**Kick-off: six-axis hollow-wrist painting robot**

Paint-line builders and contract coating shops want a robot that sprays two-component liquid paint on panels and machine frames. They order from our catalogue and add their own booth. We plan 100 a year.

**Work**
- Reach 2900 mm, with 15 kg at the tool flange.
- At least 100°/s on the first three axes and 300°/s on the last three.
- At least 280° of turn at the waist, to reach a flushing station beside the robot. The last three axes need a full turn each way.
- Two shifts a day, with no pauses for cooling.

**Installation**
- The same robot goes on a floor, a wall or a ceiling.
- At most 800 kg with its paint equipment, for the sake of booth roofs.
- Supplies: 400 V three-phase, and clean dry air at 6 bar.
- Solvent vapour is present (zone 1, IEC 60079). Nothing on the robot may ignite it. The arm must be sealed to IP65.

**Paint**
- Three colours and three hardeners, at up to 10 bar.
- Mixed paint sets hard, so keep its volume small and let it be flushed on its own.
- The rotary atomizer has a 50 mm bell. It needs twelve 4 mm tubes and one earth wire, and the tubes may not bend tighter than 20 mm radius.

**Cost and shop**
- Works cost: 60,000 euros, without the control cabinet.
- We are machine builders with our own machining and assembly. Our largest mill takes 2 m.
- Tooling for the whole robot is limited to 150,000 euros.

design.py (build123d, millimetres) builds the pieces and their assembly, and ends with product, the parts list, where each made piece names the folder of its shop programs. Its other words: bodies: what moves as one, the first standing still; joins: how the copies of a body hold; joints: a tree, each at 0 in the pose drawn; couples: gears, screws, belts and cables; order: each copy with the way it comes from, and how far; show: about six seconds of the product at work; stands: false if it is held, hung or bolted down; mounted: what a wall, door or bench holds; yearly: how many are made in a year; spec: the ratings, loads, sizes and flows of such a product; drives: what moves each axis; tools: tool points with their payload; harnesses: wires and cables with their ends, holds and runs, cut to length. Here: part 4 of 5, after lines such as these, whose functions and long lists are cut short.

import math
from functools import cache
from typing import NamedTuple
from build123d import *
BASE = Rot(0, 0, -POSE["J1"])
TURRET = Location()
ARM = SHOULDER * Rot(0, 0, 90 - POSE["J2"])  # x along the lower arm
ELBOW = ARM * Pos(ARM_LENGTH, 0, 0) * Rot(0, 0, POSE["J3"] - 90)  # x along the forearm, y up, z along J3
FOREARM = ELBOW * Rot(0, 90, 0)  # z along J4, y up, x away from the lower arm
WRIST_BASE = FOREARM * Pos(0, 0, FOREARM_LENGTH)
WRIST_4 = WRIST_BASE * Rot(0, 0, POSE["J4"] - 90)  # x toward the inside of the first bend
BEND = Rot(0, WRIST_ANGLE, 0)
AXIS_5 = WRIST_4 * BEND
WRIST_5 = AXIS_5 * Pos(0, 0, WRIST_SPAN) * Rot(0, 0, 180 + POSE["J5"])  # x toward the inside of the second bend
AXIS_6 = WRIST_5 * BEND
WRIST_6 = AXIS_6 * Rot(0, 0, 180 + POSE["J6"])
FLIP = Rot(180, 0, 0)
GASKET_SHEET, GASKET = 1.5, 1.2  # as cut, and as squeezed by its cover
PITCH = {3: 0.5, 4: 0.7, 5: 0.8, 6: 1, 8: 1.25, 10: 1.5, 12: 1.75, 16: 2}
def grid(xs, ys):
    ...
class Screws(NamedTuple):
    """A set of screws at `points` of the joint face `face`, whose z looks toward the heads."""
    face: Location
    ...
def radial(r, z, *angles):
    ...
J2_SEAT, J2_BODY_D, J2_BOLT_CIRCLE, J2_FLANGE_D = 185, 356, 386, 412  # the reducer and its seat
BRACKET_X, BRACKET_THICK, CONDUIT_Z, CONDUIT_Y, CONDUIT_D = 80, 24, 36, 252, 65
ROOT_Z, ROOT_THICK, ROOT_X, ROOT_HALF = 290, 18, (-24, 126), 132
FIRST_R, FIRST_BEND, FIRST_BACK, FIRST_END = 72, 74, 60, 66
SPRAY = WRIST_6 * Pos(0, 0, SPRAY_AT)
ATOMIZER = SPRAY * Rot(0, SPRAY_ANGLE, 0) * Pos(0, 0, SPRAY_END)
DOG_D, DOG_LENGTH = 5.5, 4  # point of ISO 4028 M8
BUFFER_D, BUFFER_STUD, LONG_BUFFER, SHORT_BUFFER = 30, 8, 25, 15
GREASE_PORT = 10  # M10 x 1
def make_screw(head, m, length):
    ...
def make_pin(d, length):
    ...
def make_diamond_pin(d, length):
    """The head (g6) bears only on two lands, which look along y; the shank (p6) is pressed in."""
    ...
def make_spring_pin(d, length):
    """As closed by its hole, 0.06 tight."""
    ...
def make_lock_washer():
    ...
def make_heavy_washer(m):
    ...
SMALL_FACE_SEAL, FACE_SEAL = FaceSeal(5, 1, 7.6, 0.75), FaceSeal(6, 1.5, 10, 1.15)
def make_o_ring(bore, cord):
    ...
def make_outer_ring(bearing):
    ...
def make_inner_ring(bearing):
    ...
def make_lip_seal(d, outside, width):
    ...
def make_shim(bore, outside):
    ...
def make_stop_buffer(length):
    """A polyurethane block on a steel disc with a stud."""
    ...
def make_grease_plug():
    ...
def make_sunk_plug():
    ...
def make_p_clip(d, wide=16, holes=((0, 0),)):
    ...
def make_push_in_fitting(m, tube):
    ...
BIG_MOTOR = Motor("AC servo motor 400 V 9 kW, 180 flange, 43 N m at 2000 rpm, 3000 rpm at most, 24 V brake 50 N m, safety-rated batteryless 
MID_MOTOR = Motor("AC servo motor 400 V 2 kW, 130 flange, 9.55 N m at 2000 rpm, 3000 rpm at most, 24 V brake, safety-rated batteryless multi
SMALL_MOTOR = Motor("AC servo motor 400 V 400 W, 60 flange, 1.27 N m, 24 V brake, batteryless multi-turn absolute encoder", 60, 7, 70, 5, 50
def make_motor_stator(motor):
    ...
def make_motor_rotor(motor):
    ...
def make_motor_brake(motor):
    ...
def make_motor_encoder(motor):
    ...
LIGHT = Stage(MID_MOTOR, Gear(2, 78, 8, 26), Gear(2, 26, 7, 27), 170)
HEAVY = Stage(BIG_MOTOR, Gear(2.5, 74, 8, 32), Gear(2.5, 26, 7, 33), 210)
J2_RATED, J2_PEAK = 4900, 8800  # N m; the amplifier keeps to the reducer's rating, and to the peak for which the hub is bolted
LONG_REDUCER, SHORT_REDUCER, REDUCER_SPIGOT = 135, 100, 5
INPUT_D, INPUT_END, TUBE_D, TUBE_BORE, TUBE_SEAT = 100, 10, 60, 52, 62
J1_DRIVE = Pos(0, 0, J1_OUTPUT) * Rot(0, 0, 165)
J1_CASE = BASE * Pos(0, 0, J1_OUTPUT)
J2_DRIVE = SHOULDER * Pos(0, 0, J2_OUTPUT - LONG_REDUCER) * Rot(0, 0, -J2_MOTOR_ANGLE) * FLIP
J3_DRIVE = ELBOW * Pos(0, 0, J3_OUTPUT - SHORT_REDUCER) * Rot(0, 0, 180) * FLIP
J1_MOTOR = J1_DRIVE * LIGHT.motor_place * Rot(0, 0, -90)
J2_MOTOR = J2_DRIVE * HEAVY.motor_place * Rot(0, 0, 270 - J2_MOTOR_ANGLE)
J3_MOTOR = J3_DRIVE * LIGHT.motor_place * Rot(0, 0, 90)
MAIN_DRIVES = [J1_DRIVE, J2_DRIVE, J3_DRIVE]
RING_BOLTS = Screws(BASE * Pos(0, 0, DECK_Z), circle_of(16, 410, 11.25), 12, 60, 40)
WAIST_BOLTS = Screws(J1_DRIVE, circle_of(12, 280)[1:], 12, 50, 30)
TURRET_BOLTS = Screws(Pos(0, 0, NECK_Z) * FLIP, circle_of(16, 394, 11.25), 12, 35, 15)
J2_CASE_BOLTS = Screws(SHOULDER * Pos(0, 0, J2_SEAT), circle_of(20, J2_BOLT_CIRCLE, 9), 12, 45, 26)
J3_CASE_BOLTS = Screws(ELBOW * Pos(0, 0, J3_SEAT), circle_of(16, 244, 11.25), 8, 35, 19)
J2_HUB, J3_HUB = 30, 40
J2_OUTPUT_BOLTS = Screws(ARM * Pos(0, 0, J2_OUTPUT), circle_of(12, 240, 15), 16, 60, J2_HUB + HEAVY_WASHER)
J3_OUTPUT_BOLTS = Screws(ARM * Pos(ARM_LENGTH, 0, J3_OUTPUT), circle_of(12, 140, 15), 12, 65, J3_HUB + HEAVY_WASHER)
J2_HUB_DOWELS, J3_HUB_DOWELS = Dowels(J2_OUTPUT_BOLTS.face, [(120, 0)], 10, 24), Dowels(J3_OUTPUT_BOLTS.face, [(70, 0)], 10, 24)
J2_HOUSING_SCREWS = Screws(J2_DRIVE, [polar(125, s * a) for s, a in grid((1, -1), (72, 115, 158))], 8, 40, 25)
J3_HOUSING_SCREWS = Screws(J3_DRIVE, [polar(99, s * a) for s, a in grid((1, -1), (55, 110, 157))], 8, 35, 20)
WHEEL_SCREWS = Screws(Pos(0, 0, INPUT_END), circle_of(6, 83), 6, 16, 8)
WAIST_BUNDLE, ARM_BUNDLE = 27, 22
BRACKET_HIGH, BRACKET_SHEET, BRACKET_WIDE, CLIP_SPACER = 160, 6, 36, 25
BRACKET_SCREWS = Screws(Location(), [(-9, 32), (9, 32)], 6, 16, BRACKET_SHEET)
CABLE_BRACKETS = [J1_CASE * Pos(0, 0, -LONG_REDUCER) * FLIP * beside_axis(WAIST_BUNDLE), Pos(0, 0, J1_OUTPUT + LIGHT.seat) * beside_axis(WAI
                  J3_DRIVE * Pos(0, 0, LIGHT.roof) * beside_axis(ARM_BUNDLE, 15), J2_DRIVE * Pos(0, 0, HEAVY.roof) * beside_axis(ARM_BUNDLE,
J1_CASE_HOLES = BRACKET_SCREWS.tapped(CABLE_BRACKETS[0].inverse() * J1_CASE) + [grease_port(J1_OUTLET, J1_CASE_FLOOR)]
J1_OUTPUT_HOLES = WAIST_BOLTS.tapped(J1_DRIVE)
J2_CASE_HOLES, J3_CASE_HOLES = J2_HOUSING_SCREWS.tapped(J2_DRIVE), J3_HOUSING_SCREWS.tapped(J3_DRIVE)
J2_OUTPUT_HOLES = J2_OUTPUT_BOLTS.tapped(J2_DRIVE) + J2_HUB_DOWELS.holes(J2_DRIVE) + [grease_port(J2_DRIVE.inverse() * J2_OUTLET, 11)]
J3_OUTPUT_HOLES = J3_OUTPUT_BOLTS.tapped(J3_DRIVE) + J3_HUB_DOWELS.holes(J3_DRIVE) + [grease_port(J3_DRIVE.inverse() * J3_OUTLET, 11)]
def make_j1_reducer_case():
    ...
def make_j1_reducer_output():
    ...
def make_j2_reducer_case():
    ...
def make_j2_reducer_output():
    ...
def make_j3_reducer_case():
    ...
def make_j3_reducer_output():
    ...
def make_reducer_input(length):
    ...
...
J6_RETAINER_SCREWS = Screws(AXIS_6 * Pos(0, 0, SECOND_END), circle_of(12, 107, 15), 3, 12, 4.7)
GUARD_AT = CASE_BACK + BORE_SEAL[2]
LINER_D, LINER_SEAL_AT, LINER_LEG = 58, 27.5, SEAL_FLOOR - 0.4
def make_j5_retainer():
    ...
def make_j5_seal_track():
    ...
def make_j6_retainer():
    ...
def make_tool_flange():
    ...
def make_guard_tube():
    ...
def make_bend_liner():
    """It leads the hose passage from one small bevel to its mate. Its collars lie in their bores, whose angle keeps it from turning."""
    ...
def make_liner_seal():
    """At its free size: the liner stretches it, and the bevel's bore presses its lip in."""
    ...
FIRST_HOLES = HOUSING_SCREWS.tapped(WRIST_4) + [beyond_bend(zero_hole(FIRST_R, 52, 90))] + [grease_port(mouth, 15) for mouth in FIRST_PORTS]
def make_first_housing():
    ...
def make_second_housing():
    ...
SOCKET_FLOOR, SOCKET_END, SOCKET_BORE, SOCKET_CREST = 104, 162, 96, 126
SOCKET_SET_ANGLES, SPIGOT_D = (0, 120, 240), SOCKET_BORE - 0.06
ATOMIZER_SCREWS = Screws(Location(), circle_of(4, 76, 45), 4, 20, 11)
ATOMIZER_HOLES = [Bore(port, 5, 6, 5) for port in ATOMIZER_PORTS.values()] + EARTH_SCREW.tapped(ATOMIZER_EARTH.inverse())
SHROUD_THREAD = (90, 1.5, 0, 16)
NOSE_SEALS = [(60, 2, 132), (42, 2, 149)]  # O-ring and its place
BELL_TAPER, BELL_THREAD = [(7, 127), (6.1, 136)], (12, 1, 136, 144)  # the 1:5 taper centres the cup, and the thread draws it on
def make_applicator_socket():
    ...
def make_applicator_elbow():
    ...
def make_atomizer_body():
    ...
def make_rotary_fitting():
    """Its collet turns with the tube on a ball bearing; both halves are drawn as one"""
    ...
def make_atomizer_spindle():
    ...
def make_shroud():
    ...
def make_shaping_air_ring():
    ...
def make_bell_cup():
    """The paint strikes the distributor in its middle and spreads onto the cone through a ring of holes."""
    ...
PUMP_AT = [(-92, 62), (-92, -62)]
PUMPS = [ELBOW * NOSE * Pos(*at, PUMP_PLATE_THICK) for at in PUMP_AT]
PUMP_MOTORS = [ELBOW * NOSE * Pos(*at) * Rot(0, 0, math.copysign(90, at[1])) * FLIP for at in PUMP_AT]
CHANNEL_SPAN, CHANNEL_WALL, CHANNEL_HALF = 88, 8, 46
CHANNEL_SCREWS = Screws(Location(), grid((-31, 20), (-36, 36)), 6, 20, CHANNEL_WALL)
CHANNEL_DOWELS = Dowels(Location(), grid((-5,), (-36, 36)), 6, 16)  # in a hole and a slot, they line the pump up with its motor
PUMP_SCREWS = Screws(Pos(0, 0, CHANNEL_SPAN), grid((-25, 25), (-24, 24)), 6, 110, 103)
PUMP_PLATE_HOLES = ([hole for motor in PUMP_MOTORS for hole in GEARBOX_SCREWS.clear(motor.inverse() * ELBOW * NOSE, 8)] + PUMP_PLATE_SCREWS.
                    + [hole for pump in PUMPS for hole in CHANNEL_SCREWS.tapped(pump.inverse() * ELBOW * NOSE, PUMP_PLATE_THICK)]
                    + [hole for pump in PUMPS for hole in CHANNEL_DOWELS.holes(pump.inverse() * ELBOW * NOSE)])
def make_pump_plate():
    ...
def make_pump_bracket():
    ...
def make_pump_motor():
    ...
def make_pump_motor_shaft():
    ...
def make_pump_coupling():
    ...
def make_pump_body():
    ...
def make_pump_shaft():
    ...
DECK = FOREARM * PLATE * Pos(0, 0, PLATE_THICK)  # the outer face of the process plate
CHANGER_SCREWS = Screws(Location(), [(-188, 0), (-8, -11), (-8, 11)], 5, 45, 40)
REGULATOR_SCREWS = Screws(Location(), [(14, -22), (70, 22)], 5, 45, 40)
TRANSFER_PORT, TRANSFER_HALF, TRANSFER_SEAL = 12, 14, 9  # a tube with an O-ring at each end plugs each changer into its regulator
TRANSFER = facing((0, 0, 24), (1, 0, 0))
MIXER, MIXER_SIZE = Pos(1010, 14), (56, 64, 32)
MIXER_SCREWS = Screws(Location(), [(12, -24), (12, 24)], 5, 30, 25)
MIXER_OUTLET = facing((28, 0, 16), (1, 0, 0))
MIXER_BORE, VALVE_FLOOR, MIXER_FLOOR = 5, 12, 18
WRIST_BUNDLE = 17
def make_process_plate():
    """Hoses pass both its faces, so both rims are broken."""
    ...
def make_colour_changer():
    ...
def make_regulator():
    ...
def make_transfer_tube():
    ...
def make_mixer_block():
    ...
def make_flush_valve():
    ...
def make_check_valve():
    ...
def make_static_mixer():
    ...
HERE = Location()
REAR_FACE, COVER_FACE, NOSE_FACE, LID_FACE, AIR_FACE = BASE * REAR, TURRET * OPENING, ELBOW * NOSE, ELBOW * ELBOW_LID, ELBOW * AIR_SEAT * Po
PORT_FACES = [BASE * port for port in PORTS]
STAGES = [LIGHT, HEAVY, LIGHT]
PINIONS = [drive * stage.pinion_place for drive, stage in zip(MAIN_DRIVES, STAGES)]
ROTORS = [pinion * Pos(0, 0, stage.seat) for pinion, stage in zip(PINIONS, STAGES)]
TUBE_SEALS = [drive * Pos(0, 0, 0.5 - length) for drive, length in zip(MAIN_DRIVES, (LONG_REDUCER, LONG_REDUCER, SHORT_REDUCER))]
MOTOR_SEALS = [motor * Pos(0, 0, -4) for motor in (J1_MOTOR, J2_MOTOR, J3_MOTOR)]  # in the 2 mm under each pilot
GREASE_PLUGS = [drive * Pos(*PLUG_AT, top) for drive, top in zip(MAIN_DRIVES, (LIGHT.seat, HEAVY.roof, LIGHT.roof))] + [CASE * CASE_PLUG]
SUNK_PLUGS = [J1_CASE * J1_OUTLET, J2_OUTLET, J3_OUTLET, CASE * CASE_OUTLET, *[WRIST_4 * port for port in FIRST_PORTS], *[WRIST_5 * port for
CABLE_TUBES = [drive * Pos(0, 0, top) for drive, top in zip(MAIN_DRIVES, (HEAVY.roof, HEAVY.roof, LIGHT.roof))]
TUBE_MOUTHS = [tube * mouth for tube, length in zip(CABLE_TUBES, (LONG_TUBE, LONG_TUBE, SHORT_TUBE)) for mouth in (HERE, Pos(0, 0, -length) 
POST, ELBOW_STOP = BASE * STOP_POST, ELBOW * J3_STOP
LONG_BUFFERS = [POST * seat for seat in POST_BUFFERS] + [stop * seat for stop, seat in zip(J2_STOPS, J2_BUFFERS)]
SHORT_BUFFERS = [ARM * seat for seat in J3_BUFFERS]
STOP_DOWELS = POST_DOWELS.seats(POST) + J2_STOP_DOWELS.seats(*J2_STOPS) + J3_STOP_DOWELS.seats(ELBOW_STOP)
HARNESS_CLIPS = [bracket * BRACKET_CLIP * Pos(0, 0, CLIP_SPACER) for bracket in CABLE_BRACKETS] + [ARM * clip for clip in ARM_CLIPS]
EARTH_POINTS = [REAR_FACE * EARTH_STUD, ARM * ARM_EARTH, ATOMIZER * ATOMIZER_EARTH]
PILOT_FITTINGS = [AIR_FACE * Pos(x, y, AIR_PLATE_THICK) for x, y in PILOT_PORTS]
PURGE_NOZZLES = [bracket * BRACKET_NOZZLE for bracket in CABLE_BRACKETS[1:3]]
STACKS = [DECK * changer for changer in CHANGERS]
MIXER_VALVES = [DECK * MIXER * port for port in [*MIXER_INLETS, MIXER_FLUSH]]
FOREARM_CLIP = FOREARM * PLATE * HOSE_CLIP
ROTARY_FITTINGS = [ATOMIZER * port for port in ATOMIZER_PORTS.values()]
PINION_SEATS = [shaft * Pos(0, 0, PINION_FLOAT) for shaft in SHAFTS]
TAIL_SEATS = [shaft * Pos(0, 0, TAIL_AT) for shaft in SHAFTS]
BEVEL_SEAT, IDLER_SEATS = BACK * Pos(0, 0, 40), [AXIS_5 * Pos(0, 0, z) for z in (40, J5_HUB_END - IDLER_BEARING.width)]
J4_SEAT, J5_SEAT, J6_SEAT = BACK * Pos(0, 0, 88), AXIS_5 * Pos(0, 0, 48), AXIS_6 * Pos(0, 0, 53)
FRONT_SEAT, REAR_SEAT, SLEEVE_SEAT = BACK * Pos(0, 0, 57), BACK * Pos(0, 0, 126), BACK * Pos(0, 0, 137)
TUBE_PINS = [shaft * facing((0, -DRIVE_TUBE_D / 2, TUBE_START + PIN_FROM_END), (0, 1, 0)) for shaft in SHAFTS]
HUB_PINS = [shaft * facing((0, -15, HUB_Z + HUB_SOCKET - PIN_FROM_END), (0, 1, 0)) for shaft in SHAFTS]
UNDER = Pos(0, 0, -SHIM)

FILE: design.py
BENDS = [WRIST_4, WRIST_5]
LINER_SEALS = [bend * leg * Pos(0, 0, LINER_SEAL_AT + BORE_SEAL[2]) * FLIP for bend in BENDS for leg in (FLIP, BEND)]
WRIST_DOWELS = RING_DOWELS.seats(SLEEVE_6) + IDLER_DOWELS.seats(HERE) + FLANGE_DOWELS.seats(HERE)


def set_screw(m, length, point="ISO4026"):
    return Screws(HERE, [(0, 0)], m, length, length, point)


FASTENERS = {  # the set, and each place where it is used
    "Port cap screw": (PORT_SCREWS, *PORT_FACES),
    "Rear plate screw": (REAR_SCREWS, REAR_FACE),
    "Socket screw": (SOCKET_SCREWS, *[REAR_FACE * socket for socket in SOCKETS]),
    "Board screw": (BOARD_SCREWS, REAR_FACE),
    "Earth screw": (EARTH_SCREW, *EARTH_POINTS),
    "Stop post bolt": (POST_BOLTS, POST),
    "Ring bolt": (RING_BOLTS, HERE),
    "Bracket screw": (BRACKET_SCREWS, *CABLE_BRACKETS),
    "Clip screw": (CLIP_SCREW, *HARNESS_CLIPS[:4], FOREARM_CLIP),
    "Arm clip screw": (ARM_CLIP_SCREW, *HARNESS_CLIPS[4:]),
    "Conduit clip screw": (CONDUIT_CLIP_SCREWS, CONDUIT_CLIP),
    "Conduit guide screw": (GUIDE_SCREWS, ARM),
    "Wheel screw": (WHEEL_SCREWS, *MAIN_DRIVES),
    "Pinion set screw": (set_screw(6, 10), *[pinion * pinion_set_screw(stage, stage.motor.shaft / 2) for pinion, stage in zip(PINIONS, STAGES)]),
    "Waist bolt": (WAIST_BOLTS, HERE),
    "Turret bolt": (TURRET_BOLTS, HERE),
    "Motor screw": (MID_MOTOR.screws(MOTOR_SCREW[8]), J1_MOTOR, J3_MOTOR),
    "J2 motor screw": (BIG_MOTOR.screws(MOTOR_SCREW[12]), J2_MOTOR),
    "J2 case bolt": (J2_CASE_BOLTS, HERE),
    "J2 housing screw": (J2_HOUSING_SCREWS, HERE),
    "J2 stop screw": (J2_STOP_SCREWS, *J2_STOPS),
    "J2 mark screw": (J2_MARK_SCREWS, J2_MARK),
    "Shoulder cover screw": (COVER_SCREWS, COVER_FACE),
    "J2 output bolt": (J2_OUTPUT_BOLTS, HERE),
    "J3 output bolt": (J3_OUTPUT_BOLTS, HERE),
    "Arm cover screw": (ARM_COVER_SCREWS, ARM_FACE),
    "J3 case bolt": (J3_CASE_BOLTS, HERE),
    "J3 housing screw": (J3_HOUSING_SCREWS, HERE),
    "J3 stop screw": (J3_STOP_SCREWS, ELBOW_STOP),
    "J3 mark screw": (J3_MARK_SCREWS, ELBOW * J3_MARK),
    "Elbow cover screw": (ELBOW_COVER_SCREWS, LID_FACE),
    "Conduit bracket screw": (CLAMP_SCREWS, ELBOW),
    "Air plate screw": (AIR_PLATE_SCREWS, ELBOW * AIR_SEAT),
    "Valve bank screw": (VALVE_BANK_SCREWS, AIR_FACE),
    "Gearbox screw": (GEARBOX_SCREWS, *GEARBOXES, *PUMP_MOTORS),
    "Hub set screw": (set_screw(6, 6), *[shaft * Pos(0, 0, HUB_Z) * KEY_TOP for shaft in SHAFTS]),
    "Wrist motor screw": (SMALL_MOTOR.screws(MOTOR_SCREW[5]), *WRIST_MOTORS),
    "Forearm bolt": (FOREARM_BOLTS, NOSE_FACE),
    "Gear case screw": (CASE_SCREWS, HERE),
    "Collar screw": (COLLAR_SCREWS, HERE),
    "First housing screw": (HOUSING_SCREWS, HERE),
    "J4 gear screw": (RING_SCREWS["J4"], BACK),
    "J5 gear screw": (RING_SCREWS["J5"], SLEEVE_5),
    "J6 gear screw": (RING_SCREWS["J6"], SLEEVE_6),
    "J5 bevel screw": (BEVEL_SCREWS, HERE),
    "Idler screw": (IDLER_SCREWS, HERE),
    "Flange screw": (FLANGE_SCREWS, HERE),
    "J6 retainer screw": (J6_RETAINER_SCREWS, HERE),
    "Tool screw": (TOOL_SCREWS, HERE),
    "Applicator set screw": (set_screw(8, 20, "ISO4028"), *[WRIST_6 * p for p in radial(SPIGOT_D / 2 - DOG_LENGTH, SOCKET_CREST, *SOCKET_SET_ANGLES)]),
    "Atomizer screw": (ATOMIZER_SCREWS, ATOMIZER),
    "Pump plate screw": (PUMP_PLATE_SCREWS, NOSE_FACE),
    "Pump bracket screw": (CHANNEL_SCREWS, *PUMPS),
    "Pump screw": (PUMP_SCREWS, *PUMPS),
    "Process plate screw": (PLATE_SCREWS, FOREARM * PLATE),
    "Changer screw": (CHANGER_SCREWS, *STACKS),
    "Regulator screw": (REGULATOR_SCREWS, *STACKS),
    "Mixer screw": (MIXER_SCREWS, DECK * MIXER)}


def copies(piece, *places):
    return [place * piece for place in places]


def fitted(name):
    screws, *carriers = FASTENERS[name]
    return copies(make_screw(screws.head, screws.m, screws.length), *screws.seats(*carriers))


if __name__ == "__main__":
    assembly = Compound(children=[
        BASE * make_base(),  # Base-1
        *copies(make_port_cap(), *PORT_FACES),  # Port cap
        *copies(make_o_ring(75, 3), *[port * Pos(0, 0, -6) for port in PORT_FACES]),  # Port O-ring
        POST * make_stop_post(),  # Stop post-1
        *copies(make_stop_buffer(LONG_BUFFER), *LONG_BUFFERS),  # Stop buffer
        *copies(make_stop_buffer(SHORT_BUFFER), *SHORT_BUFFERS),  # J3 stop buffer
        *copies(make_pin(POST_DOWELS.d, POST_DOWELS.length), *STOP_DOWELS),  # Stop dowel
        REAR_FACE * make_rear_gasket(),  # Rear gasket-1
        REAR_FACE * make_rear_plate(),  # Rear plate-1
        REAR_FACE * SOCKETS[0] * make_base_socket(),  # Power socket-1
        REAR_FACE * SOCKETS[1] * make_base_socket(),  # Signal socket-1
        *copies(make_standoff(3, 5.5, STANDOFF, 5), *[REAR_FACE * place for place in BOARD_SCREWS.places(0)]),  # Standoff
        *copies(make_lock_washer(), *[point * Pos(0, 0, RING_LUG) for point in EARTH_POINTS]),  # Earth lock washer
        REAR_FACE * BOARD * make_encoder_board(),  # Encoder board-1
        *copies(make_air_inlet(), *[REAR_FACE * port for port in AIR_PORTS[:3]]),  # Air inlet
        REAR_FACE * AIR_PORTS[3] * make_pressure_switch(),  # Pressure switch-1
        REAR_FACE * AIR_PORTS[4] * make_purge_outlet(),  # Purge outlet-1
        REAR_FACE * AIR_PORTS[5] * make_purge_socket(),  # Purge socket-1
        J1_CASE * make_j1_reducer_case(),  # J1 reducer case-1
        J1_DRIVE * make_j1_reducer_output(),  # J1 reducer output-1
        J1_DRIVE * make_reducer_input(LONG_REDUCER),  # J1 reducer input-1
        J2_DRIVE * make_j2_reducer_case(),  # J2 reducer case-1
        J2_DRIVE * make_j2_reducer_output(),  # J2 reducer output-1
        J2_DRIVE * make_reducer_input(LONG_REDUCER),  # J2 reducer input-1
        J3_DRIVE * make_j3_reducer_case(),  # J3 reducer case-1
        J3_DRIVE * make_j3_reducer_output(),  # J3 reducer output-1
        J3_DRIVE * make_reducer_input(SHORT_REDUCER),  # J3 reducer input-1
        *copies(make_lip_seal(TUBE_D, 80, 8), *TUBE_SEALS),  # Tube seal
        *copies(make_o_ring(LIGHT.o_ring, 3), J1_DRIVE * Pos(0, 0, -1.2), J3_DRIVE * Pos(0, 0, -1.2)),  # Drive O-ring
        J2_DRIVE * Pos(0, 0, -1.2) * make_o_ring(HEAVY.o_ring, 3),  # J2 drive O-ring-1
        *copies(make_o_ring(105, 2.5), *MOTOR_SEALS[::2]),  # Motor O-ring
        MOTOR_SEALS[1] * make_o_ring(109, 2.5),  # J2 motor O-ring-1
        *copies(make_input_wheel(LIGHT), J1_DRIVE, J3_DRIVE),  # Input wheel
        J2_DRIVE * make_input_wheel(HEAVY),  # J2 input wheel-1
        *copies(make_motor_pinion(LIGHT), *PINIONS[::2]),  # Motor pinion
        PINIONS[1] * make_motor_pinion(HEAVY),  # J2 motor pinion-1
        *copies(make_motor_stator(MID_MOTOR), J1_MOTOR, J3_MOTOR),  # Motor stator
        *copies(make_motor_rotor(MID_MOTOR), *ROTORS[::2]),  # Motor rotor
        *copies(make_motor_brake(MID_MOTOR), J1_MOTOR, J3_MOTOR),  # Motor brake
        *copies(make_motor_encoder(MID_MOTOR), J1_MOTOR, J3_MOTOR),  # Motor encoder
        J2_MOTOR * make_motor_stator(BIG_MOTOR),  # J2 motor stator-1
        ROTORS[1] * make_motor_rotor(BIG_MOTOR),  # J2 motor rotor-1
        J2_MOTOR * make_motor_brake(BIG_MOTOR),  # J2 motor brake-1
        J2_MOTOR * make_motor_encoder(BIG_MOTOR),  # J2 motor encoder-1
        *copies(make_cable_tube(LONG_TUBE), *CABLE_TUBES[:2]),  # Cable tube
        CABLE_TUBES[2] * make_cable_tube(SHORT_TUBE),  # J3 cable tube-1
        *copies(make_cable_bush(), *TUBE_MOUTHS),  # Cable bush
        *copies(make_grease_plug(), *GREASE_PLUGS),  # Grease plug
        *copies(make_sunk_plug(), *SUNK_PLUGS),  # Grease port plug
        *copies(make_cable_bracket(), *CABLE_BRACKETS),  # Cable bracket
        *copies(make_standoff(6, 13, CLIP_SPACER, BRACKET_SHEET), *HARNESS_CLIPS[:4]),  # Clip spacer
        *copies(make_p_clip(WAIST_BUNDLE), *HARNESS_CLIPS[:2]),  # Waist clip
        *copies(make_p_clip(ARM_BUNDLE), *HARNESS_CLIPS[2:]),  # Arm clip
        *copies(make_push_in_fitting(5, 4), *PURGE_NOZZLES),  # Purge nozzle
        J1_DRIVE * make_waist_flange(),  # Waist flange-1
        TURRET * make_turret(),  # Turret-1
        J2_DRIVE * make_j2_gear_housing(),  # J2 gear housing-1
        *copies(make_j2_stop(), *J2_STOPS),  # J2 stop

        J2_MARK * make_j2_zero_mark(),  # J2 zero mark-1
        COVER_FACE * make_shoulder_gasket(),  # Shoulder gasket-1
        COVER_FACE * Pos(0, 0, GASKET) * make_shoulder_cover(),  # Shoulder cover-1
        ARM * make_lower_arm(),  # Lower arm-1
        *copies(make_heavy_washer(16), *J2_OUTPUT_BOLTS.places(J2_HUB)),  # J2 hub washer
        *copies(make_heavy_washer(12), *J3_OUTPUT_BOLTS.places(J3_HUB)),  # J3 hub washer
        *copies(make_diamond_pin(J2_HUB_DOWELS.d, J2_HUB_DOWELS.length), *J2_HUB_DOWELS.seats(HERE), *J3_HUB_DOWELS.seats(HERE)),  # Hub dowel
        ARM_FACE * make_arm_gasket(),  # Arm gasket-1
        ARM_FACE * make_arm_cover(),  # Arm cover-1
        CONDUIT_CLIP * make_p_clip(CONDUIT_D, CONDUIT_CLIP_WIDE, CONDUIT_CLIP_SCREWS.points),  # Conduit clip-1
        CONDUIT_GUIDE * make_conduit_guide(),  # Conduit guide-1
        ELBOW * make_elbow_housing(),  # Elbow housing-1
        J3_DRIVE * make_j3_gear_housing(),  # J3 gear housing-1
        ELBOW_STOP * make_j3_stop(),  # J3 stop-1
        ELBOW * J3_MARK * make_j3_zero_mark(),  # J3 zero mark-1
        LID_FACE * make_elbow_gasket(),  # Elbow gasket-1
        LID_FACE * make_elbow_cover(),  # Elbow cover-1
        *copies(make_conduit_bracket(), ELBOW * CLAMP * Rot(0, 0, 180), ELBOW * CLAMP),  # Conduit bracket
        ELBOW * CLAMP * make_conduit_gland(),  # Conduit gland-1
        ELBOW * AIR_SEAT * make_air_gasket(),  # Air gasket-1
        AIR_FACE * make_air_plate(),  # Air plate-1
        AIR_FACE * make_valve_bank(),  # Valve bank-1
        *copies(make_push_in_fitting(5, 4), *PILOT_FITTINGS[:-1]),  # Pilot fitting
        PILOT_FITTINGS[-1] * make_twin_fitting(),  # Twin fitting-1
        *copies(make_o_ring(*FACE_SEAL[:2]), *[AIR_FACE * Pos(*p, -FACE_SEAL.depth / 2) for p in BANK_SEALS]),  # Valve bank O-ring
        NOSE_FACE * make_motor_plate(),  # Motor plate-1
        GEARBOXES[0] * make_planetary_case(),  # Planetary case-1
        *copies(make_planetary_case(), *GEARBOXES[1:]),  # Fast planetary case
        SHAFTS[0] * Pos(0, 0, GEARBOX_Z) * make_planetary_output(),  # Planetary output-1
        *copies(make_planetary_output(), *[shaft * Pos(0, 0, GEARBOX_Z) for shaft in SHAFTS[1:]]),  # Fast planetary output
        GEARBOXES[0] * make_planetary_sun(),  # Planetary input-1
        *copies(make_planetary_sun(), *GEARBOXES[1:]),  # Fast planetary input
        *copies(make_motor_stator(SMALL_MOTOR), *WRIST_MOTORS),  # Wrist motor stator
        *copies(make_motor_rotor(SMALL_MOTOR), *WRIST_MOTORS),  # Wrist motor rotor
        *copies(make_motor_brake(SMALL_MOTOR), *WRIST_MOTORS),  # Wrist motor brake
        *copies(make_motor_encoder(SMALL_MOTOR), *WRIST_MOTORS),  # Wrist motor encoder
        FOREARM * make_forearm(),  # Forearm-1
        *copies(make_sunk_plug(), *[FOREARM * mouth for mouth in HUB_ACCESS]),  # Access plug
        FOREARM * Pos(0, 0, ROOT_Z) * make_shaft_guide(),  # Shaft guide-1
        *copies(make_pin(8, 60), *[NOSE_FACE * Pos(*p, -10) for p in ROOT_DOWELS]),  # Root dowel
        *copies(make_drive_hub(), *[shaft * Pos(0, 0, HUB_Z) for shaft in SHAFTS]),  # Drive hub
        *copies(make_drive_tube(), *[shaft * Pos(0, 0, TUBE_START) for shaft in SHAFTS]),  # Drive tube
        *copies(make_spring_pin(CROSS_PIN, 30), *HUB_PINS),  # Hub pin
        *copies(make_spring_pin(CROSS_PIN, DRIVE_TUBE_D), *TUBE_PINS),  # Tube pin
        SHAFTS[0] * make_wrist_pinion("J4"),  # J4 pinion-1
        SHAFTS[1] * make_wrist_pinion("J5"),  # J5 pinion-1
        SHAFTS[2] * make_wrist_pinion("J6"),  # J6 pinion-1
        *copies(make_outer_ring(PINION_BEARING), *PINION_SEATS),  # Pinion bearing outer
        *copies(make_inner_ring(PINION_BEARING), *PINION_SEATS),  # Pinion bearing inner
        *copies(make_outer_ring(TAIL_BEARING), *TAIL_SEATS),  # Tail bearing outer
        *copies(make_inner_ring(TAIL_BEARING), *TAIL_SEATS),  # Tail bearing inner
        BACK * Pos(0, 0, GUARD_AT) * make_guard_tube(),  # Guard tube-1
        BACK * Pos(0, 0, GUARD_AT) * FLIP * make_lip_seal(*BORE_SEAL),  # Bore seal-1
        CASE * CASE_DOWEL * Pos(0, 0, -11) * make_pin(6, 20),  # Case dowel-1
        CASE * make_gear_case(),  # Gear case-1
        WRIST_BASE * FLIP * make_collar(),  # Collar-1
        BACK * Pos(0, 0, COLLAR_FRONT) * make_lip_seal(*J4_SEAL),  # J4 seal-1
        J4_SEAT * make_outer_ring(J4_BEARING),  # J4 bearing outer-1
        J4_SEAT * make_inner_ring(J4_BEARING),  # J4 bearing inner-1
        BACK * make_j4_hub(),  # J4 hub-1
        BACK * make_ring_gear("J4"),  # J4 ring gear-1
        SLEEVE_5 * make_ring_gear("J5"),  # J5 ring gear-1
        SLEEVE_6 * make_ring_gear("J6"),  # J6 ring gear-1
        SLEEVE_5 * make_bevel_gear("J5 sleeve"),  # J5 sleeve-1
        SLEEVE_6 * make_bevel_gear("J6 sleeve"),  # J6 sleeve-1
        FRONT_SEAT * make_outer_ring(FRONT_BEARING),  # Front bearing outer-1
        FRONT_SEAT * make_inner_ring(FRONT_BEARING),  # Front bearing inner-1
        REAR_SEAT * make_outer_ring(REAR_BEARING),  # Rear bearing outer-1
        REAR_SEAT * make_inner_ring(REAR_BEARING),  # Rear bearing inner-1
        SLEEVE_SEAT * make_outer_ring(SLEEVE_BEARING),  # Sleeve bearing outer-1
        SLEEVE_SEAT * make_inner_ring(SLEEVE_BEARING),  # Sleeve bearing inner-1
        BEVEL_SEAT * make_outer_ring(BEVEL_BEARING),  # Bevel bearing outer-1
        BEVEL_SEAT * make_inner_ring(BEVEL_BEARING),  # Bevel bearing inner-1
        *copies(make_outer_ring(IDLER_BEARING), *IDLER_SEATS),  # Idler bearing outer
        *copies(make_inner_ring(IDLER_BEARING), *IDLER_SEATS),  # Idler bearing inner
        *copies(make_shim(BEVEL_BEARING.bore, 70), BEVEL_SEAT * UNDER, SLEEVE_SEAT * Pos(0, 0, SLEEVE_BEARING.width)),  # Sleeve shim
        J5_SEAT * UNDER * make_shim(J5_BEARING.bore, 116),  # J5 shim-1
        J6_SEAT * UNDER * make_shim(J6_BEARING.bore, 77),  # J6 shim-1
        IDLER_SEATS[1] * UNDER * make_shim(79, IDLER_BEARING.outside - 0.1),  # Idler shim-1
        REAR_SEAT * UNDER * make_shim(111, REAR_BEARING.outside - 0.1),  # Rear shim-1
        *copies(make_pin(RING_DOWELS.d, RING_DOWELS.length), *WRIST_DOWELS),  # Wrist dowel
        *copies(make_bend_liner(), *BENDS),  # Bend liner
        *copies(make_liner_seal(), *LINER_SEALS),  # Liner seal
        WRIST_4 * make_first_housing(),  # First housing-1
        J5_SEAT * make_outer_ring(J5_BEARING),  # J5 bearing outer-1
        J5_SEAT * make_inner_ring(J5_BEARING),  # J5 bearing inner-1
        AXIS_5 * make_j5_retainer(),  # J5 retainer-1
        AXIS_5 * Pos(0, 0, J5_SEAL_AT + J5_SEAL[2]) * FLIP * make_lip_seal(*J5_SEAL),  # J5 seal-1
        AXIS_5 * make_j5_seal_track(),  # J5 seal track-1
        BEVEL_5 * make_bevel_gear("J5 bevel"),  # J5 bevel-1
        IDLER * make_bevel_gear("Rear idler"),  # Rear idler-1
        IDLER_FRONT * make_bevel_gear("Front idler"),  # Front idler-1
        WRIST_5 * make_second_housing(),  # Second housing-1
        J6_SEAT * make_outer_ring(J6_BEARING),  # J6 bearing outer-1
        J6_SEAT * make_inner_ring(J6_BEARING),  # J6 bearing inner-1
        AXIS_6 * make_j6_retainer(),  # J6 retainer-1
        AXIS_6 * Pos(0, 0, J6_RETAINER_END) * FLIP * make_lip_seal(*J6_SEAL),  # J6 seal-1
        BEVEL_6 * make_bevel_gear("J6 bevel"),  # J6 bevel-1
        WRIST_6 * make_tool_flange(),  # Tool flange-1
        WRIST_6 * TOOL_DOWEL * Pos(0, 0, -9) * make_pin(5, 30),  # Tool dowel-1
        WRIST_6 * make_applicator_socket(),  # Applicator socket-1
        SPRAY * make_applicator_elbow(),  # Applicator elbow-1
        ATOMIZER * make_atomizer_body(),  # Turbine body-1
        ATOMIZER * make_atomizer_spindle(),  # Turbine spindle-1
        *copies(make_rotary_fitting(), *ROTARY_FITTINGS),  # Rotary fitting
        ATOMIZER * Pos(0, 0, NOSE_SEALS[0][2]) * make_o_ring(*NOSE_SEALS[0][:2]),  # Outer nose O-ring-1
        ATOMIZER * Pos(0, 0, NOSE_SEALS[1][2]) * make_o_ring(*NOSE_SEALS[1][:2]),  # Inner nose O-ring-1
        ATOMIZER * make_shaping_air_ring(),  # Shaping air ring-1
        ATOMIZER * make_shroud(),  # Shroud-1
        ATOMIZER * make_bell_cup(),  # Bell cup-1
        NOSE_FACE * make_pump_plate(),  # Pump plate-1
        *copies(make_pump_motor(), *PUMP_MOTORS),  # Pump motor
        *copies(make_pump_motor_shaft(), *[NOSE_FACE * Pos(*at) * FLIP for at in PUMP_AT]),  # Pump motor shaft
        *copies(make_pump_bracket(), *PUMPS),  # Pump bracket
        *copies(make_pin(CHANNEL_DOWELS.d, CHANNEL_DOWELS.length), *CHANNEL_DOWELS.seats(*PUMPS)),  # Pump dowel
        *copies(make_pump_coupling(), *PUMPS),  # Pump coupling
        *copies(make_pump_body(), *PUMPS),  # Pump body
        *copies(make_pump_shaft(), *PUMPS),  # Pump shaft
        FOREARM * PLATE * make_process_plate(),  # Process plate-1
        FOREARM_CLIP * make_p_clip(WRIST_BUNDLE),  # Hose clip-1
        *copies(make_colour_changer(), *STACKS),  # Colour changer
        *copies(make_regulator(), *STACKS),  # Regulator
        *copies(make_transfer_tube(), *[stack * TRANSFER for stack in STACKS]),  # Transfer tube
        *copies(make_o_ring(9, 1.5), *[stack * TRANSFER * Pos(0, 0, side * TRANSFER_SEAL) for stack, side in grid(STACKS, (1, -1))]),  # Transfer O-ring
        DECK * MIXER * make_mixer_block(),  # Mixer block-1
        *copies(make_check_valve(), *MIXER_VALVES[:2]),  # Check valve
        MIXER_VALVES[2] * make_flush_valve(),  # Flush valve-1
        *copies(make_o_ring(*SMALL_FACE_SEAL[:2]), *[valve * Pos(0, 0, SMALL_FACE_SEAL.depth / 2 - VALVE_FLOOR) for valve in MIXER_VALVES]),  # Valve O-ring
        DECK * MIXER * MIXER_OUTLET * Pos(0, 0, FACE_SEAL.depth / 2 - MIXER_FLOOR) * make_o_ring(*FACE_SEAL[:2]),  # Mixer O-ring-1
        DECK * MIXER * MIXER_OUTLET * make_static_mixer(),  # Static mixer-1
        *fitted("Port cap screw"),  # Port cap screw
        *fitted("Rear plate screw"),  # Rear plate screw
        *fitted("Socket screw"),  # Socket screw
        *fitted("Board screw"),  # Board screw
        *fitted("Earth screw"),  # Earth screw
        *fitted("Stop post bolt"),  # Stop post bolt
        *fitted("Ring bolt"),  # Ring bolt
        *fitted("Bracket screw"),  # Bracket screw
        *fitted("Clip screw"),  # Clip screw
        *fitted("Arm clip screw"),  # Arm clip screw
        *fitted("Conduit clip screw"),  # Conduit clip screw
        *fitted("Conduit guide screw"),  # Conduit guide screw
        *fitted("Wheel screw"),  # Wheel screw
        *fitted("Pinion set screw"),  # Pinion set screw
        *fitted("Waist bolt"),  # Waist bolt
        *fitted("Turret bolt"),  # Turret bolt
        *fitted("Motor screw"),  # Motor screw
        *fitted("J2 motor screw"),  # J2 motor screw
        *fitted("J2 case bolt"),  # J2 case bolt
        *fitted("J2 housing screw"),  # J2 housing screw
        *fitted("J2 stop screw"),  # J2 stop screw
        *fitted("J2 mark screw"),  # J2 mark screw
        *fitted("Shoulder cover screw"),  # Shoulder cover screw
        *fitted("J2 output bolt"),  # J2 output bolt
        *fitted("J3 output bolt"),  # J3 output bolt
        *fitted("Arm cover screw"),  # Arm cover screw
        *fitted("J3 case bolt"),  # J3 case bolt
        *fitted("J3 housing screw"),  # J3 housing screw
        *fitted("J3 stop screw"),  # J3 stop screw
        *fitted("J3 mark screw"),  # J3 mark screw
        *fitted("Elbow cover screw"),  # Elbow cover screw
        *fitted("Conduit bracket screw"),  # Conduit bracket screw
        *fitted("Air plate screw"),  # Air plate screw
        *fitted("Valve bank screw"),  # Valve bank screw
        *fitted("Gearbox screw"),  # Gearbox screw
        *fitted("Hub set screw"),  # Hub set screw
        *fitted("Wrist motor screw"),  # Wrist motor screw
        *fitted("Forearm bolt"),  # Forearm bolt
        *fitted("Gear case screw"),  # Gear case screw
        *fitted("Collar screw"),  # Collar screw
        *fitted("First housing screw"),  # First housing screw
        *fitted("J4 gear screw"),  # J4 gear screw
        *fitted("J5 gear screw"),  # J5 gear screw
        *fitted("J6 gear screw"),  # J6 gear screw
        *fitted("J5 bevel screw"),  # J5 bevel screw
        *fitted("Idler screw"),  # Idler screw
        *fitted("Flange screw"),  # Flange screw
        *fitted("J6 retainer screw"),  # J6 retainer screw
        *fitted("Tool screw"),  # Tool screw
        *fitted("Applicator set screw"),  # Applicator set screw
        *fitted("Atomizer screw"),  # Atomizer screw
        *fitted("Pump plate screw"),  # Pump plate screw
        *fitted("Pump bracket screw"),  # Pump bracket screw
        *fitted("Pump screw"),  # Pump screw
        *fitted("Process plate screw"),  # Process plate screw
        *fitted("Changer screw"),  # Changer screw
        *fitted("Regulator screw"),  # Regulator screw
        *fitted("Mixer screw"),  # Mixer screw
    ])

# ---------------------------------------------------------------- parts list
GREEN, BRONZE, GREY, WHITE = "#62b41e paint", "#3f3a33 paint", "#9b9da0 paint", "#ececec paint"
IRON, CAST_ALU, ALU, SHEET_ALU = "cast iron", "aluminium A356", "aluminium 6061-T6", "aluminium 5052-H32"
MILD, C45, GEAR_STEEL, STAINLESS, ACETAL, NBR = "mild steel S235", "steel C45", "alloy steel 42CrMo4", "stainless steel 304", "acetal (POM)", "rubber NBR"


def xyz(place, *offset):
    return [round(v, 3) for v in (place * Pos(*offset or (0, 0, 0))).position]


def way(place, *direction):
    return [round(v, 7) for v in (place * Pos(*direction or (0, 0, 1))).position - place.position]


def thread(male, d, pitch, z0, z1, place=HERE):
    return {"male": male, "d": d, "pitch": pitch, "from": xyz(place, 0, 0, z0), "to": xyz(place, 0, 0, z1)}


def threads_of(holes):
    return [thread(False, hole.d, hole.pitch or PITCH[hole.d], 0, -hole.thread, hole.mouth) for hole in holes if hole.thread]


def bought(name, finish, material, grams, threads=()):
    return {"bought": name, "finish": finish, "material": material, "grams": grams} | ({"threads": list(threads)} if threads else {})


# The A356 castings leave the foundry in temper T6, the 42CrMo4 bar comes quenched and tempered, and the shroud's acetal is a static-dissipative grade;
MADE = {
    "Base": (IRON, GREEN), "Port cap": (ACETAL, "black plastic"), "Stop post": (GEAR_STEEL, "blackened steel"), "Rear gasket": (NBR, "black rubber"),
    "Rear plate": (MILD, "zinc steel"), "Encoder board": ("FR4", "green plastic"), "Input wheel": (GEAR_STEEL, "steel"), "J2 input wheel": (GEAR_STEEL, "steel"),
    "Motor pinion": (GEAR_STEEL, "steel"), "J2 motor pinion": (GEAR_STEEL, "steel"), "Cable tube": (C45, "steel"), "J3 cable tube": (C45, "steel"),
    "Cable bracket": (MILD, "zinc steel"), "Waist flange": (ALU, GREY), "Turret": (IRON, GREEN), "J2 gear housing": (ALU, "aluminium"),
    "J2 stop": (MILD, BRONZE), "J2 zero mark": (ALU, "aluminium"), "Shoulder gasket": (NBR, "black rubber"), "Shoulder cover": (CAST_ALU, BRONZE),
    "Lower arm": (CAST_ALU, GREEN), "Cable bush": (ACETAL, "black plastic"), "Arm cover": (SHEET_ALU, GREEN), "Elbow housing": (CAST_ALU, GREEN),
    "J3 gear housing": (ALU, "aluminium"), "J3 stop": (MILD, BRONZE), "J3 zero mark": (ALU, BRONZE), "Elbow gasket": (NBR, "black rubber"),
    "Elbow cover": (SHEET_ALU, GREEN), "Conduit bracket": (ALU, GREY), "Air plate": (ALU, BRONZE), "Motor plate": (ALU, GREEN), "Forearm": (CAST_ALU, GREEN),
    "Drive hub": (C45, "blackened steel"), "Drive tube": (GEAR_STEEL, "blackened steel"), "Guard tube": (ACETAL, "black plastic"), "Gear case": (ALU, GREEN),
    "Collar": (C45, GREY), "J4 hub": (C45, BRONZE), "First housing": (CAST_ALU, BRONZE), "Second housing": (CAST_ALU, BRONZE),
    "J5 retainer": (C45, "blackened steel"), "J6 retainer": (C45, "blackened steel"), "J5 seal track": (GEAR_STEEL, "steel"), "Bend liner": ("PA12", "black plastic"),
    "Tool flange": ("stainless steel 420", "stainless steel"), "Applicator socket": (ALU, BRONZE), "Applicator elbow": (CAST_ALU, BRONZE), "Shroud": (ACETAL, "white plastic"),
    "Shaping air ring": (ALU, "aluminium"), "Pump plate": (ALU, GREY), "Pump bracket": (ALU, BRONZE), "Process plate": (ALU, WHITE),
    "Mixer block": (STAINLESS, "stainless steel"), "Transfer tube": (STAINLESS, "stainless steel"), "Shaft guide": (ACETAL, "black plastic"),
    **{name: (GEAR_STEEL, "steel") for name in [*BEVELS, *[f"{axis} {gear}" for axis in RING_GEARS for gear in ("pinion", "ring gear")]]},
    "Air gasket": (NBR, "black rubber"), "Conduit guide": (ALU, "black paint")}
PIECES = {name: {"folder": name.lower().replace(" ", "_"), "material": material, "finish": finish} for name, (material, finish) in MADE.items()}
PIECES["J5 retainer"]["threads"] = [thread(True, *NUT_THREAD)]
PIECES["First housing"]["threads"] = [thread(False, *NUT_THREAD[:2], NUT_RELIEF[1], FIRST_END, BEND), *threads_of(FIRST_HOLES)]

MOTOR_PARTS, REDUCER_PARTS, RINGS = ("stator", "rotor", "brake", "encoder"), ("case", "output", "input"), ("outer", "inner")
for label, motor in (("Motor", MID_MOTOR), ("J2 motor", BIG_MOTOR), ("Wrist motor", SMALL_MOTOR)):
    for part, finish, grams in zip(MOTOR_PARTS, ("black paint", "steel", "black paint", "#a02018 paint"), motor.grams):
        PIECES[f"{label} {part}"] = bought(motor.name, finish, "steel", grams)
for label, name, masses, holes in (
        ("J1 reducer", "hollow cycloidal reducer 49:1 with main bearings, 436 flange, 3100 N m", (36000, 40000, 4000), (J1_CASE_HOLES, J1_OUTPUT_HOLES, WHEEL_SCREWS.tapped())),
        ("J2 reducer", f"hollow cycloidal reducer 49:1 with main bearings, {J2_FLANGE_D} flange, {J2_RATED} N m", (27000, 43000, 4000), (J2_CASE_HOLES, J2_OUTPUT_HOLES, WHEEL_SCREWS.tapped())),
        ("J3 reducer", "hollow cycloidal reducer 49:1 with main bearings, 266 flange, 1250 N m", (10000, 9500, 2800), (J3_CASE_HOLES, J3_OUTPUT_HOLES, WHEEL_SCREWS.tapped())),
        ("Planetary", "planetary gearbox 10:1, size 60, 15 N m, 24 at most", (620, 190, 90), (PLANETARY_HOLES, [], [])),
        ("Fast planetary", "planetary gearbox 5:1, size 60, 15 N m, 24 at most", (620, 190, 90), (PLANETARY_HOLES, [], []))):
    for part, finish, grams, tapped in zip(REDUCER_PARTS, (GREY, "steel", "steel"), masses, holes):
        PIECES[f"{label} {part}"] = bought(name, finish, "steel", grams, threads_of(tapped))
for label, bearing, grams in (("Pinion", PINION_BEARING, 69), ("Tail", TAIL_BEARING, 39), ("J4", J4_BEARING, 720), ("J5", J5_BEARING, 150), ("J6", J6_BEARING, 350), ("Front", FRONT_BEARING, 120),
                              ("Rear", REAR_BEARING, 135), ("Sleeve", SLEEVE_BEARING, 130), ("Bevel", BEVEL_BEARING, 70), ("Idler", IDLER_BEARING, 130)):
    for ring, share in zip(RINGS, (0.6, 0.4)):
        PIECES[f"{label} bearing {ring}"] = bought(bearing.name, "steel", "bearing steel", round(grams * share))
PIECES |= {name: {"bought": f"{screws.head} M{screws.m}x{screws.length}"} for name, (screws, *_) in FASTENERS.items()}
PIECES["Applicator set screw"] = bought("dog-point set screw ISO4028 M8x20", "blackened steel", "steel", 5, [thread(True, 8, PITCH[8], 0, DOG_LENGTH - 20)])
PIECES["Arm cover screw"]["finish"] = GREEN
PIECES["Port cap screw"]["finish"] = "blackened steel"

PLATE_THREAD, BUFFER_THREAD = [thread(True, 16, 1.5, 0, -8)], [thread(True, BUFFER_STUD, PITCH[BUFFER_STUD], 0, -BUFFER_STUD)]
TURBINE = ("air turbine motor of a rotary atomizer, air bearings, with feed tube, trigger and dump valves and acoustic speed pick-up, "
           "M5 ports, 3 bar, 150 Nl/min, 100 W at 40000 rpm, paint valves 15 bar")
PUMP_MOTOR = "AC servo gear motor 400 V 200 W, 20:1, 12 N m, single-turn absolute encoder"
# The regulators feed the pumps at 3 bar. Against a shut trigger valve or a blocked mixer, each pump's bypass valve lifts and returns the paint to its inlet
PUMP = "metering gear pump 3 cm3 a turn, stainless, 15 bar, with air-piloted bypass valve that also relieves at 10 bar over the inlet"
PIECES |= {
    "Port O-ring": {"bought": "ORING 75x3"}, "Drive O-ring": {"bought": "ORING 170x3"}, "J2 drive O-ring": {"bought": "ORING 210x3"},
    "Motor O-ring": {"bought": "ORING 105x2.5"}, "J2 motor O-ring": {"bought": "ORING 109x2.5"},
    "Outer nose O-ring": {"bought": "ORING 60x2"}, "Inner nose O-ring": {"bought": "ORING 42x2"},
    "Transfer O-ring": bought("O-ring 9x1.5, FFKM", "black rubber", "rubber", 0.1),
    "Valve O-ring": bought("O-ring 5x1, FFKM", "black rubber", "rubber", 0.03), "Mixer O-ring": bought("O-ring 6x1.5, FFKM", "black rubber", "rubber", 0.08),
    "Valve bank O-ring": {"bought": "ORING 6x1.5"},
    "Arm gasket": bought("endless O-ring cord 4 mm, NBR 50 Shore A", "black rubber", "rubber", 58),
    "Root dowel": {"bought": "ISO2338 8x60"}, "Case dowel": {"bought": "ISO2338 6x20"}, "Tool dowel": {"bought": "ISO2338 5x30"},
    "Stop dowel": {"bought": "ISO2338 10x24"}, "Wrist dowel": {"bought": "ISO2338 4x12"}, "Pump dowel": {"bought": "ISO2338 6x16"},
    "Hub dowel": bought("diamond locating pin 10 x 24, straight, hardened, shank p6, head g6", "steel", "steel", 13),
    "J2 hub washer": bought("heavy washer DIN7349 17 x 40 x 6, hardened", "blackened steel", "steel", 48),
    "J3 hub washer": bought("heavy washer DIN7349 13 x 30 x 6, hardened", "blackened steel", "steel", 27),
    "Idler shim": bought("shim ring 79 x 85, 0.3 to 1 in steps of 0.01, as measured", "steel", "steel", 3),
    "Rear shim": bought("shim ring 111 x 116, 0.3 to 1 in steps of 0.01, as measured", "steel", "steel", 3),
    "Sleeve shim": bought("shim ring 65 x 70, 0.3 to 0.7 as needed", "steel", "steel", 2),
    "J5 shim": bought("shim ring 110 x 116, 0.3 to 0.7 as needed", "steel", "steel", 4),
    "J6 shim": bought("shim ring 70 x 77, 0.3 to 0.7 as needed", "steel", "steel", 3),
    "Earth lock washer": bought("spring lock washer DIN127 B5", "zinc steel", "spring steel", 0.4),
    "Hub pin": bought("spring pin ISO8752 6x30", "blackened steel", "spring steel", 4), "Tube pin": bought("spring pin ISO8752 6x22", "blackened steel", "spring steel", 3),
    "Stop buffer": bought("stop buffer 30 x 25 with M8 stud, polyurethane rubber 90 Shore A", "black rubber", "rubber", 34, BUFFER_THREAD),
    "J3 stop buffer": bought("stop buffer 30 x 15 with M8 stud, polyurethane rubber 90 Shore A", "black rubber", "rubber", 25, BUFFER_THREAD),
    "Tube seal": bought("rotary shaft seal 60 x 80 x 8, type A, nbr", "black rubber", "rubber", 39),
    "J4 seal": bought("rotary shaft seal 150 x 166 x 8, type A, fkm", "black rubber", "rubber", 60),
    "J5 seal": bought("rotary shaft seal 115 x 124 x 5, fkm", "black rubber", "rubber", 9),
    "J6 seal": bought("rotary shaft seal 80 x 92 x 5, fkm", "black rubber", "rubber", 9),
    "Bore seal": bought("rotary shaft seal 50 x 62 x 5, fkm", "black rubber", "rubber", 6),
    "Liner seal": bought("rotary seal with outside lip 50 x 62 x 5, fkm", "black rubber", "rubber", 6),
    "Power socket": bought("modular heavy-duty bulkhead socket, size 24B, 48 contacts, 500 V, 40 A for J2 and 16 A for the rest, IP65", GREY, "aluminium", 330),
    "Signal socket": bought("heavy-duty bulkhead socket, size 24B, 24 contacts, 50 V 10 A, IP65, coded", GREY, "aluminium", 300),
    "Standoff": bought("hexagon standoff M3 x 12, male-female", "brass", "brass", 2.4, [thread(True, 3, 0.5, -STANDOFF, -STANDOFF - 5), thread(False, 3, 0.5, 0, -7)]),
    "Air inlet": bought("push-in bulkhead union M16x1.5, 4 mm tube, 10 bar", "nickel", "brass", 34, PLATE_THREAD),
    "Pressure switch": bought("purge pressure switch 0.5 to 25 mbar, dry contact for an intrinsically safe circuit, M16x1.5", "black plastic", "PA6", 70, PLATE_THREAD),
    "Purge outlet": bought("purge outlet valve with flow switch, 200 Nl/min, dry contact for an intrinsically safe circuit, M16x1.5", "aluminium", "aluminium", 170, PLATE_THREAD),

    "Purge socket": bought("panel socket M12, 4 solder contacts, blue, for intrinsically safe circuits, IP67, M16x1.5", "#2f6fd0 plastic", "brass", 38, PLATE_THREAD),
    "Grease plug": bought("screw plug DIN908 M10x1, steel, hexagon socket 5", "zinc steel", "steel", 7, [thread(True, 10, 1, 0, -8)]),
    **{name: bought("taper screw plug DIN906 M10x1, steel, hexagon socket 5", "blackened steel", "steel", 4, [thread(True, GREASE_PORT, 1, -0.5, -8.5)])
       for name in ("Grease port plug", "Access plug")},
    "Clip spacer": bought(f"hexagon standoff M6 x {CLIP_SPACER}, male-female, 13 across", "zinc steel", "steel", 28,
                          [thread(True, 6, 1, -CLIP_SPACER, -CLIP_SPACER - BRACKET_SHEET), thread(False, 6, 1, 0, -10)]),
    "Waist clip": bought(f"P-clip {WAIST_BUNDLE} mm, band 16 wide, rubber-lined steel, M6", "zinc steel", "steel", 23),
    "Arm clip": bought(f"P-clip {ARM_BUNDLE} mm, band 16 wide, rubber-lined steel, M6", "zinc steel", "steel", 20),
    "Hose clip": bought(f"P-clip {WRIST_BUNDLE} mm, band 16 wide, rubber-lined steel, M6", "zinc steel", "steel", 17),
    "Conduit clip": bought(f"P-clip {CONDUIT_D} mm, band {CONDUIT_CLIP_WIDE} wide, rubber-lined steel, 2 x M6", "black paint", "steel", 110),
    "Conduit gland": bought("conduit end sleeve NW48, polyamide", "black plastic", "PA6", 60),
    "Valve bank": bought("bank of 12 solenoid 3/2 valves, normally closed, 8 bar, 220 Nl/min each, with fieldbus node, 24 V 12 W", "#55606a plastic", "aluminium", 480, threads_of(VALVE_BANK_SCREWS.tapped())),
    "Pilot fitting": bought("push-in pneumatic fitting M5, 4 mm tube, straight, 10 bar", "nickel", "brass", 7.6, [thread(True, 5, 0.8, 0, -4)]),
    "Twin fitting": bought("push-in pneumatic Y fitting M5, two 4 mm tubes, 10 bar", "nickel", "brass", 14, [thread(True, 5, 0.8, 0, -4)]),
    "Rotary fitting": bought("rotary push-in fitting M5, 4 mm tube, ball bearing, turns without end, stainless with FFKM seal, 15 bar", "stainless steel", "stainless steel", 6,
                             [thread(True, 5, 0.8, 0, -4)]),
    "Purge nozzle": bought("push-in air nozzle M5, 4 mm tube, 2.5 mm jet", "nickel", "brass", 7, [thread(True, 5, 0.8, 0, -4)]),
    "Turbine body": bought(TURBINE, "aluminium", "aluminium", 950, [thread(True, *SHROUD_THREAD), *threads_of(ATOMIZER_HOLES)]),
    "Turbine spindle": bought(TURBINE, "stainless steel", "stainless steel", 190, [thread(True, *BELL_THREAD)]),
    "Bell cup": bought("bell cup 50 mm with distributor, taper seat, balanced to G1 for 60000 rpm", "aluminium", "aluminium", 36, [thread(False, *BELL_THREAD)]),
    "Pump motor": bought(PUMP_MOTOR, "black paint", "steel", 1250, threads_of(GEARBOX_SCREWS.tapped())),
    "Pump motor shaft": bought(PUMP_MOTOR, "steel", "steel", 450),
    "Pump coupling": bought("jaw coupling 44 x 54, keyed 14 bores, clamping hubs", "#4a5560 paint", "aluminium", 170),
    "Pump body": bought(PUMP, WHITE, "stainless steel", 3000),
    "Pump shaft": bought(PUMP, "stainless steel", "stainless steel", 200),
    "Colour changer": bought("colour changer with 5 air-piloted valves, 15 bar", "#e4e4e4 plastic", "acetal", 650),
    "Regulator": bought("spring-loaded paint pressure regulator, set by a hexagon key, 15 bar", "#8f9398 paint", "stainless steel", 700),
    "Check valve": bought("check valve M10x1, 8 mm tube, stainless, 15 bar", "stainless steel", "stainless steel", 36, [thread(True, 10, 1, 0, -8)]),
    "Flush valve": bought("air-piloted solvent valve M10x1, normally closed, swivel body, 6 mm tube, stainless, 15 bar", "stainless steel", "stainless steel", 110, [thread(True, 10, 1, 0, -8)]),
    "Static mixer": bought("static mixer M20x1.5, 24 elements, outlet for 4 mm tube, stainless, 15 bar", "stainless steel", "stainless steel", 230, [thread(True, 20, 1.5, 0, -12)])}

# ---------------------------------------------------------------- order of assembly; each step also gives its pieces their body
BODIES = {"base": []}
# Screws, plugs and fittings go in with thread locker, which also seals those that pass a wall. Machined faces that close
# the purged links without a gasket or O-ring take flange sealant. Neither is listed as a join
# Dowels (m6) and lip seals have their oversize as sold, and are drawn at their nominal size
JOINS = []


def put(names, place=None, travel=0, then=None):
    """A step that comes from `travel` along the z of `place`, and before that from `then`."""
    if place is None:
        return {"put": names}
    if then:
        return {"put": names, "path": [way(place, 0, 0, travel), *then]}
    return {"put": names, "from": way(place, 0, 0, math.copysign(1, travel)), "travel": abs(travel)}


def on(body, *names):
    BODIES.setdefault(body, []).extend(names)
    return list(names)


def pressed(body, name, into, join="press"):
    JOINS.append([name, into, join])
    return on(body, name)


def bearing(label, k, outer_body, inner_body, housing=None, shaft=None):
    """A ring is pressed into the housing or onto the shaft that is named; the others slide into place."""
    rings = [(outer_body, f"{label} bearing outer-{k}", housing), (inner_body, f"{label} bearing inner-{k}", shaft)]
    JOINS.extend([name, seat, "press"] for _, name, seat in rings if seat)
    return [on(body, name)[0] for body, name, _ in rings]


def dowels(body, name, numbers, into, place):
    return put([pressed(body, f"{name}-{k}", into)[0] for k in numbers], place, 40)


def screwed(body, name, *uses, lift=20, then=None):
    screws, *carriers = FASTENERS[name]
    count = len(screws.points)
    return [put(on(body, *[f"{name}-{(use - 1) * count + k + 1}" for k in range(count)]), carriers[use - 1] * screws.face, screws.length + lift, then)
            for use in uses or range(1, len(carriers) + 1)]


def group(name, steps, place, travel, then=None):
    return [{"group": name, "steps": steps}, put([f"@{name}"], place, travel, then)]


def servo(label, k, body, rotor):
    return on(body, f"{label} stator-{k}", f"{label} brake-{k}", f"{label} encoder-{k}") + on(rotor, f"{label} rotor-{k}")


def port_plugs(body, *numbers):
    return [put(on(body, f"Grease port plug-{k}"), SUNK_PLUGS[k - 1], 30) for k in numbers]


def hub_bolts(axis, bolts):
    return [put(on("arm", *[f"{axis} hub washer-{k + 1}" for k in range(len(bolts.points))]), ARM, 140), *screwed("arm", f"{axis} output bolt")]


def reducer(k, case, output, wheel, o_ring):
    axis, drive = f"J{k}", MAIN_DRIVES[k - 1]
    sealed = (case, "J1 reducer case-1") if k == 1 else (output, f"{axis} reducer output-1")
    return [put(on(case, f"{axis} reducer case-1") + on(output, f"{axis} reducer output-1") + on(f"{axis} input", f"{axis} reducer input-1")),
            put(pressed(sealed[0], f"Tube seal-{k}", sealed[1]), drive, -30), put(on(f"{axis} input", wheel), drive, 30), *screwed(f"{axis} input", "Wheel screw", k),
            put(on(output if k == 1 else case, o_ring), drive, 50), *port_plugs(sealed[0], k)]


def geared_motor(k, body, label, copy, then=None):
    steps = [put(servo(label, copy, body, f"J{k} motor")), put(on(f"J{k} motor", f"{label} pinion-{copy}"), PINIONS[k - 1], -60), *screwed(f"J{k} motor", "Pinion set screw", k)]
    way_in = PINIONS[k - 1], 230 if then else 400, then
    return [put(on(body, f"{label} O-ring-{copy}"), *way_in), *group(f"J{k} motor", steps, *way_in), *screwed(body, f"{label} screw", copy, lift=230, then=then)]


def cable_bracket(body, k, travel=40, then=None):
    steps = [put(on(body, f"Cable bracket-{k}")), *[put(on(body, name), HARNESS_CLIPS[k - 1], 30) for name in (f"Clip spacer-{k}", CLIP_NAMES[k - 1])],
             *screwed(body, "Clip screw", k)]
    if k in (2, 3):
        steps.append(put(on(body, f"Purge nozzle-{k - 1}"), PURGE_NOZZLES[k - 2], 50))
    return [*group(f"cable bracket {k}", steps, CABLE_BRACKETS[k - 1], travel, then), *screwed(body, "Bracket screw", k, lift=travel, then=then)]


def cable_tube(k, body, tube, housing, travel):
    bushes = [put(pressed(body, f"Cable bush-{n}", tube), TUBE_MOUTHS[n - 1], 40) for n in (2 * k - 1, 2 * k)]
    return group(f"cable tube {k}", [put(pressed(body, tube, housing)), *bushes], CABLE_TUBES[k - 1], travel)


def tubed_housing(k, body, tube, travel):
    """The cable tube is pressed into its gear housing on the bench."""
    housing = f"J{k} gear housing"
    steps = [put(on(body, f"{housing}-1")), *cable_tube(k, body, tube, f"{housing}-1", 220)]
    return [*group(housing, steps, MAIN_DRIVES[k - 1], travel), *screwed(body, f"J{k} housing screw")]


def stop(body, block, buffer, seats, numbers, place, travel):
    return group(block.lower(), [put(on(body, block)), *[put(on(body, f"{buffer}-{k}"), seats[k - 1], 20) for k in numbers]], place, travel)


def bend_liner(k, body):
    liner = f"Bend liner-{k}"
    return {"group": f"bend liner {k}", "steps": [put(on(body, liner)), *[put(pressed(body, f"Liner seal-{n}", liner), LINER_SEALS[n - 1], -15) for n in (2 * k - 1, 2 * k)]]}


def gearbox_part(k, part):
    """J4 has the slow gearbox, J5 and J6 the fast one."""
    return f"Fast planetary {part}-{k - 1}" if k > 1 else f"Planetary {part}-1"


def wrist_drive(k):
    axis = f"J{k + 3}"
    steps = [put(on("elbow", gearbox_part(k, "case")) + on(f"{axis} shaft", gearbox_part(k, "output")) + on(f"{axis} motor", gearbox_part(k, "input"))),
             put(servo("Wrist motor", k, "elbow", f"{axis} motor"), BACK, 60), *screwed("elbow", "Wrist motor screw", k)]
    return [*group(f"{axis} drive", steps, BACK, 260), *screwed("elbow", "Gearbox screw", k)]


def drive_shaft(k):
    body, pinion = f"J{k + 3} shaft", f"J{k + 3} pinion-1"
    steps = [put(on(body, pinion)), put(bearing("Pinion", k, "elbow", body, shaft=pinion), BACK, 100), put(bearing("Tail", k, "elbow", body, shaft=pinion), BACK, 50),
             put(on(body, f"Drive tube-{k}"), BACK, 50), put(pressed(body, f"Tube pin-{k}", pinion), TUBE_PINS[k - 1], 45),
             put(on(body, f"Drive hub-{k}"), BACK, 50), put(pressed(body, f"Hub pin-{k}", f"Drive hub-{k}"), HUB_PINS[k - 1], 45), *screwed(body, "Hub set screw", k)]
    JOINS.extend([f"Drive tube-{k}", other, "glue"] for other in (pinion, f"Drive hub-{k}"))
    JOINS.extend([f"{pin} pin-{k}", f"Drive tube-{k}", "press"] for pin in ("Tube", "Hub"))
    return group(body, steps, FOREARM, 1100)


def pump(k):
    body = f"pump {k}"
    return [put(on("elbow", f"Pump motor-{k}") + on(body, f"Pump motor shaft-{k}"), FOREARM, -220), *screwed("elbow", "Gearbox screw", k + 3),
            dowels("elbow", "Pump dowel", (2 * k - 1, 2 * k), "Pump plate-1", FOREARM),
            put(on("elbow", f"Pump bracket-{k}"), FOREARM, 260), *screwed("elbow", "Pump bracket screw", k, lift=CHANNEL_SPAN), put(on(body, f"Pump coupling-{k}"), FOREARM, 260),
            put(on("elbow", f"Pump body-{k}") + on(body, f"Pump shaft-{k}"), FOREARM, 200), *screwed("elbow", "Pump screw", k)]


def port_cap(k):
    steps = [put(on("base", f"Port cap-{k}")), put(on("base", f"Port O-ring-{k}"), PORT_FACES[0], -20)]
    return [*group(f"port cap {k}", steps, PORT_FACES[0], 120), *screwed("base", "Port cap screw", k)]


def retainer(axis, body, place):
    return group(f"{axis} retainer", [put(on(body, f"{axis} retainer-1")), put(pressed(body, f"{axis} seal-1", f"{axis} retainer-1"), place, 20)], place, 40)


def valve_stack(k):
    along = STACKS[k - 1] * TRANSFER
    tube = [put(on("elbow", f"Transfer tube-{k}")), put(on("elbow", f"Transfer O-ring-{2 * k - 1}"), along, 15), put(on("elbow", f"Transfer O-ring-{2 * k}"), along, -15)]
    steps = [put(on("elbow", f"Colour changer-{k}")), *group(f"transfer tube {k}", tube, along, 30), put(on("elbow", f"Regulator-{k}"), along, 30)]
    return [*group(f"valve stack {k}", steps, DECK, 100), *screwed("elbow", "Changer screw", k), *screwed("elbow", "Regulator screw", k)]


OUT_OF_TURRET = [[0, 520, 60]]
CLIP_NAMES = ["Waist clip-1", "Waist clip-2", "Arm clip-1", "Arm clip-2", "Arm clip-3", "Arm clip-4"]
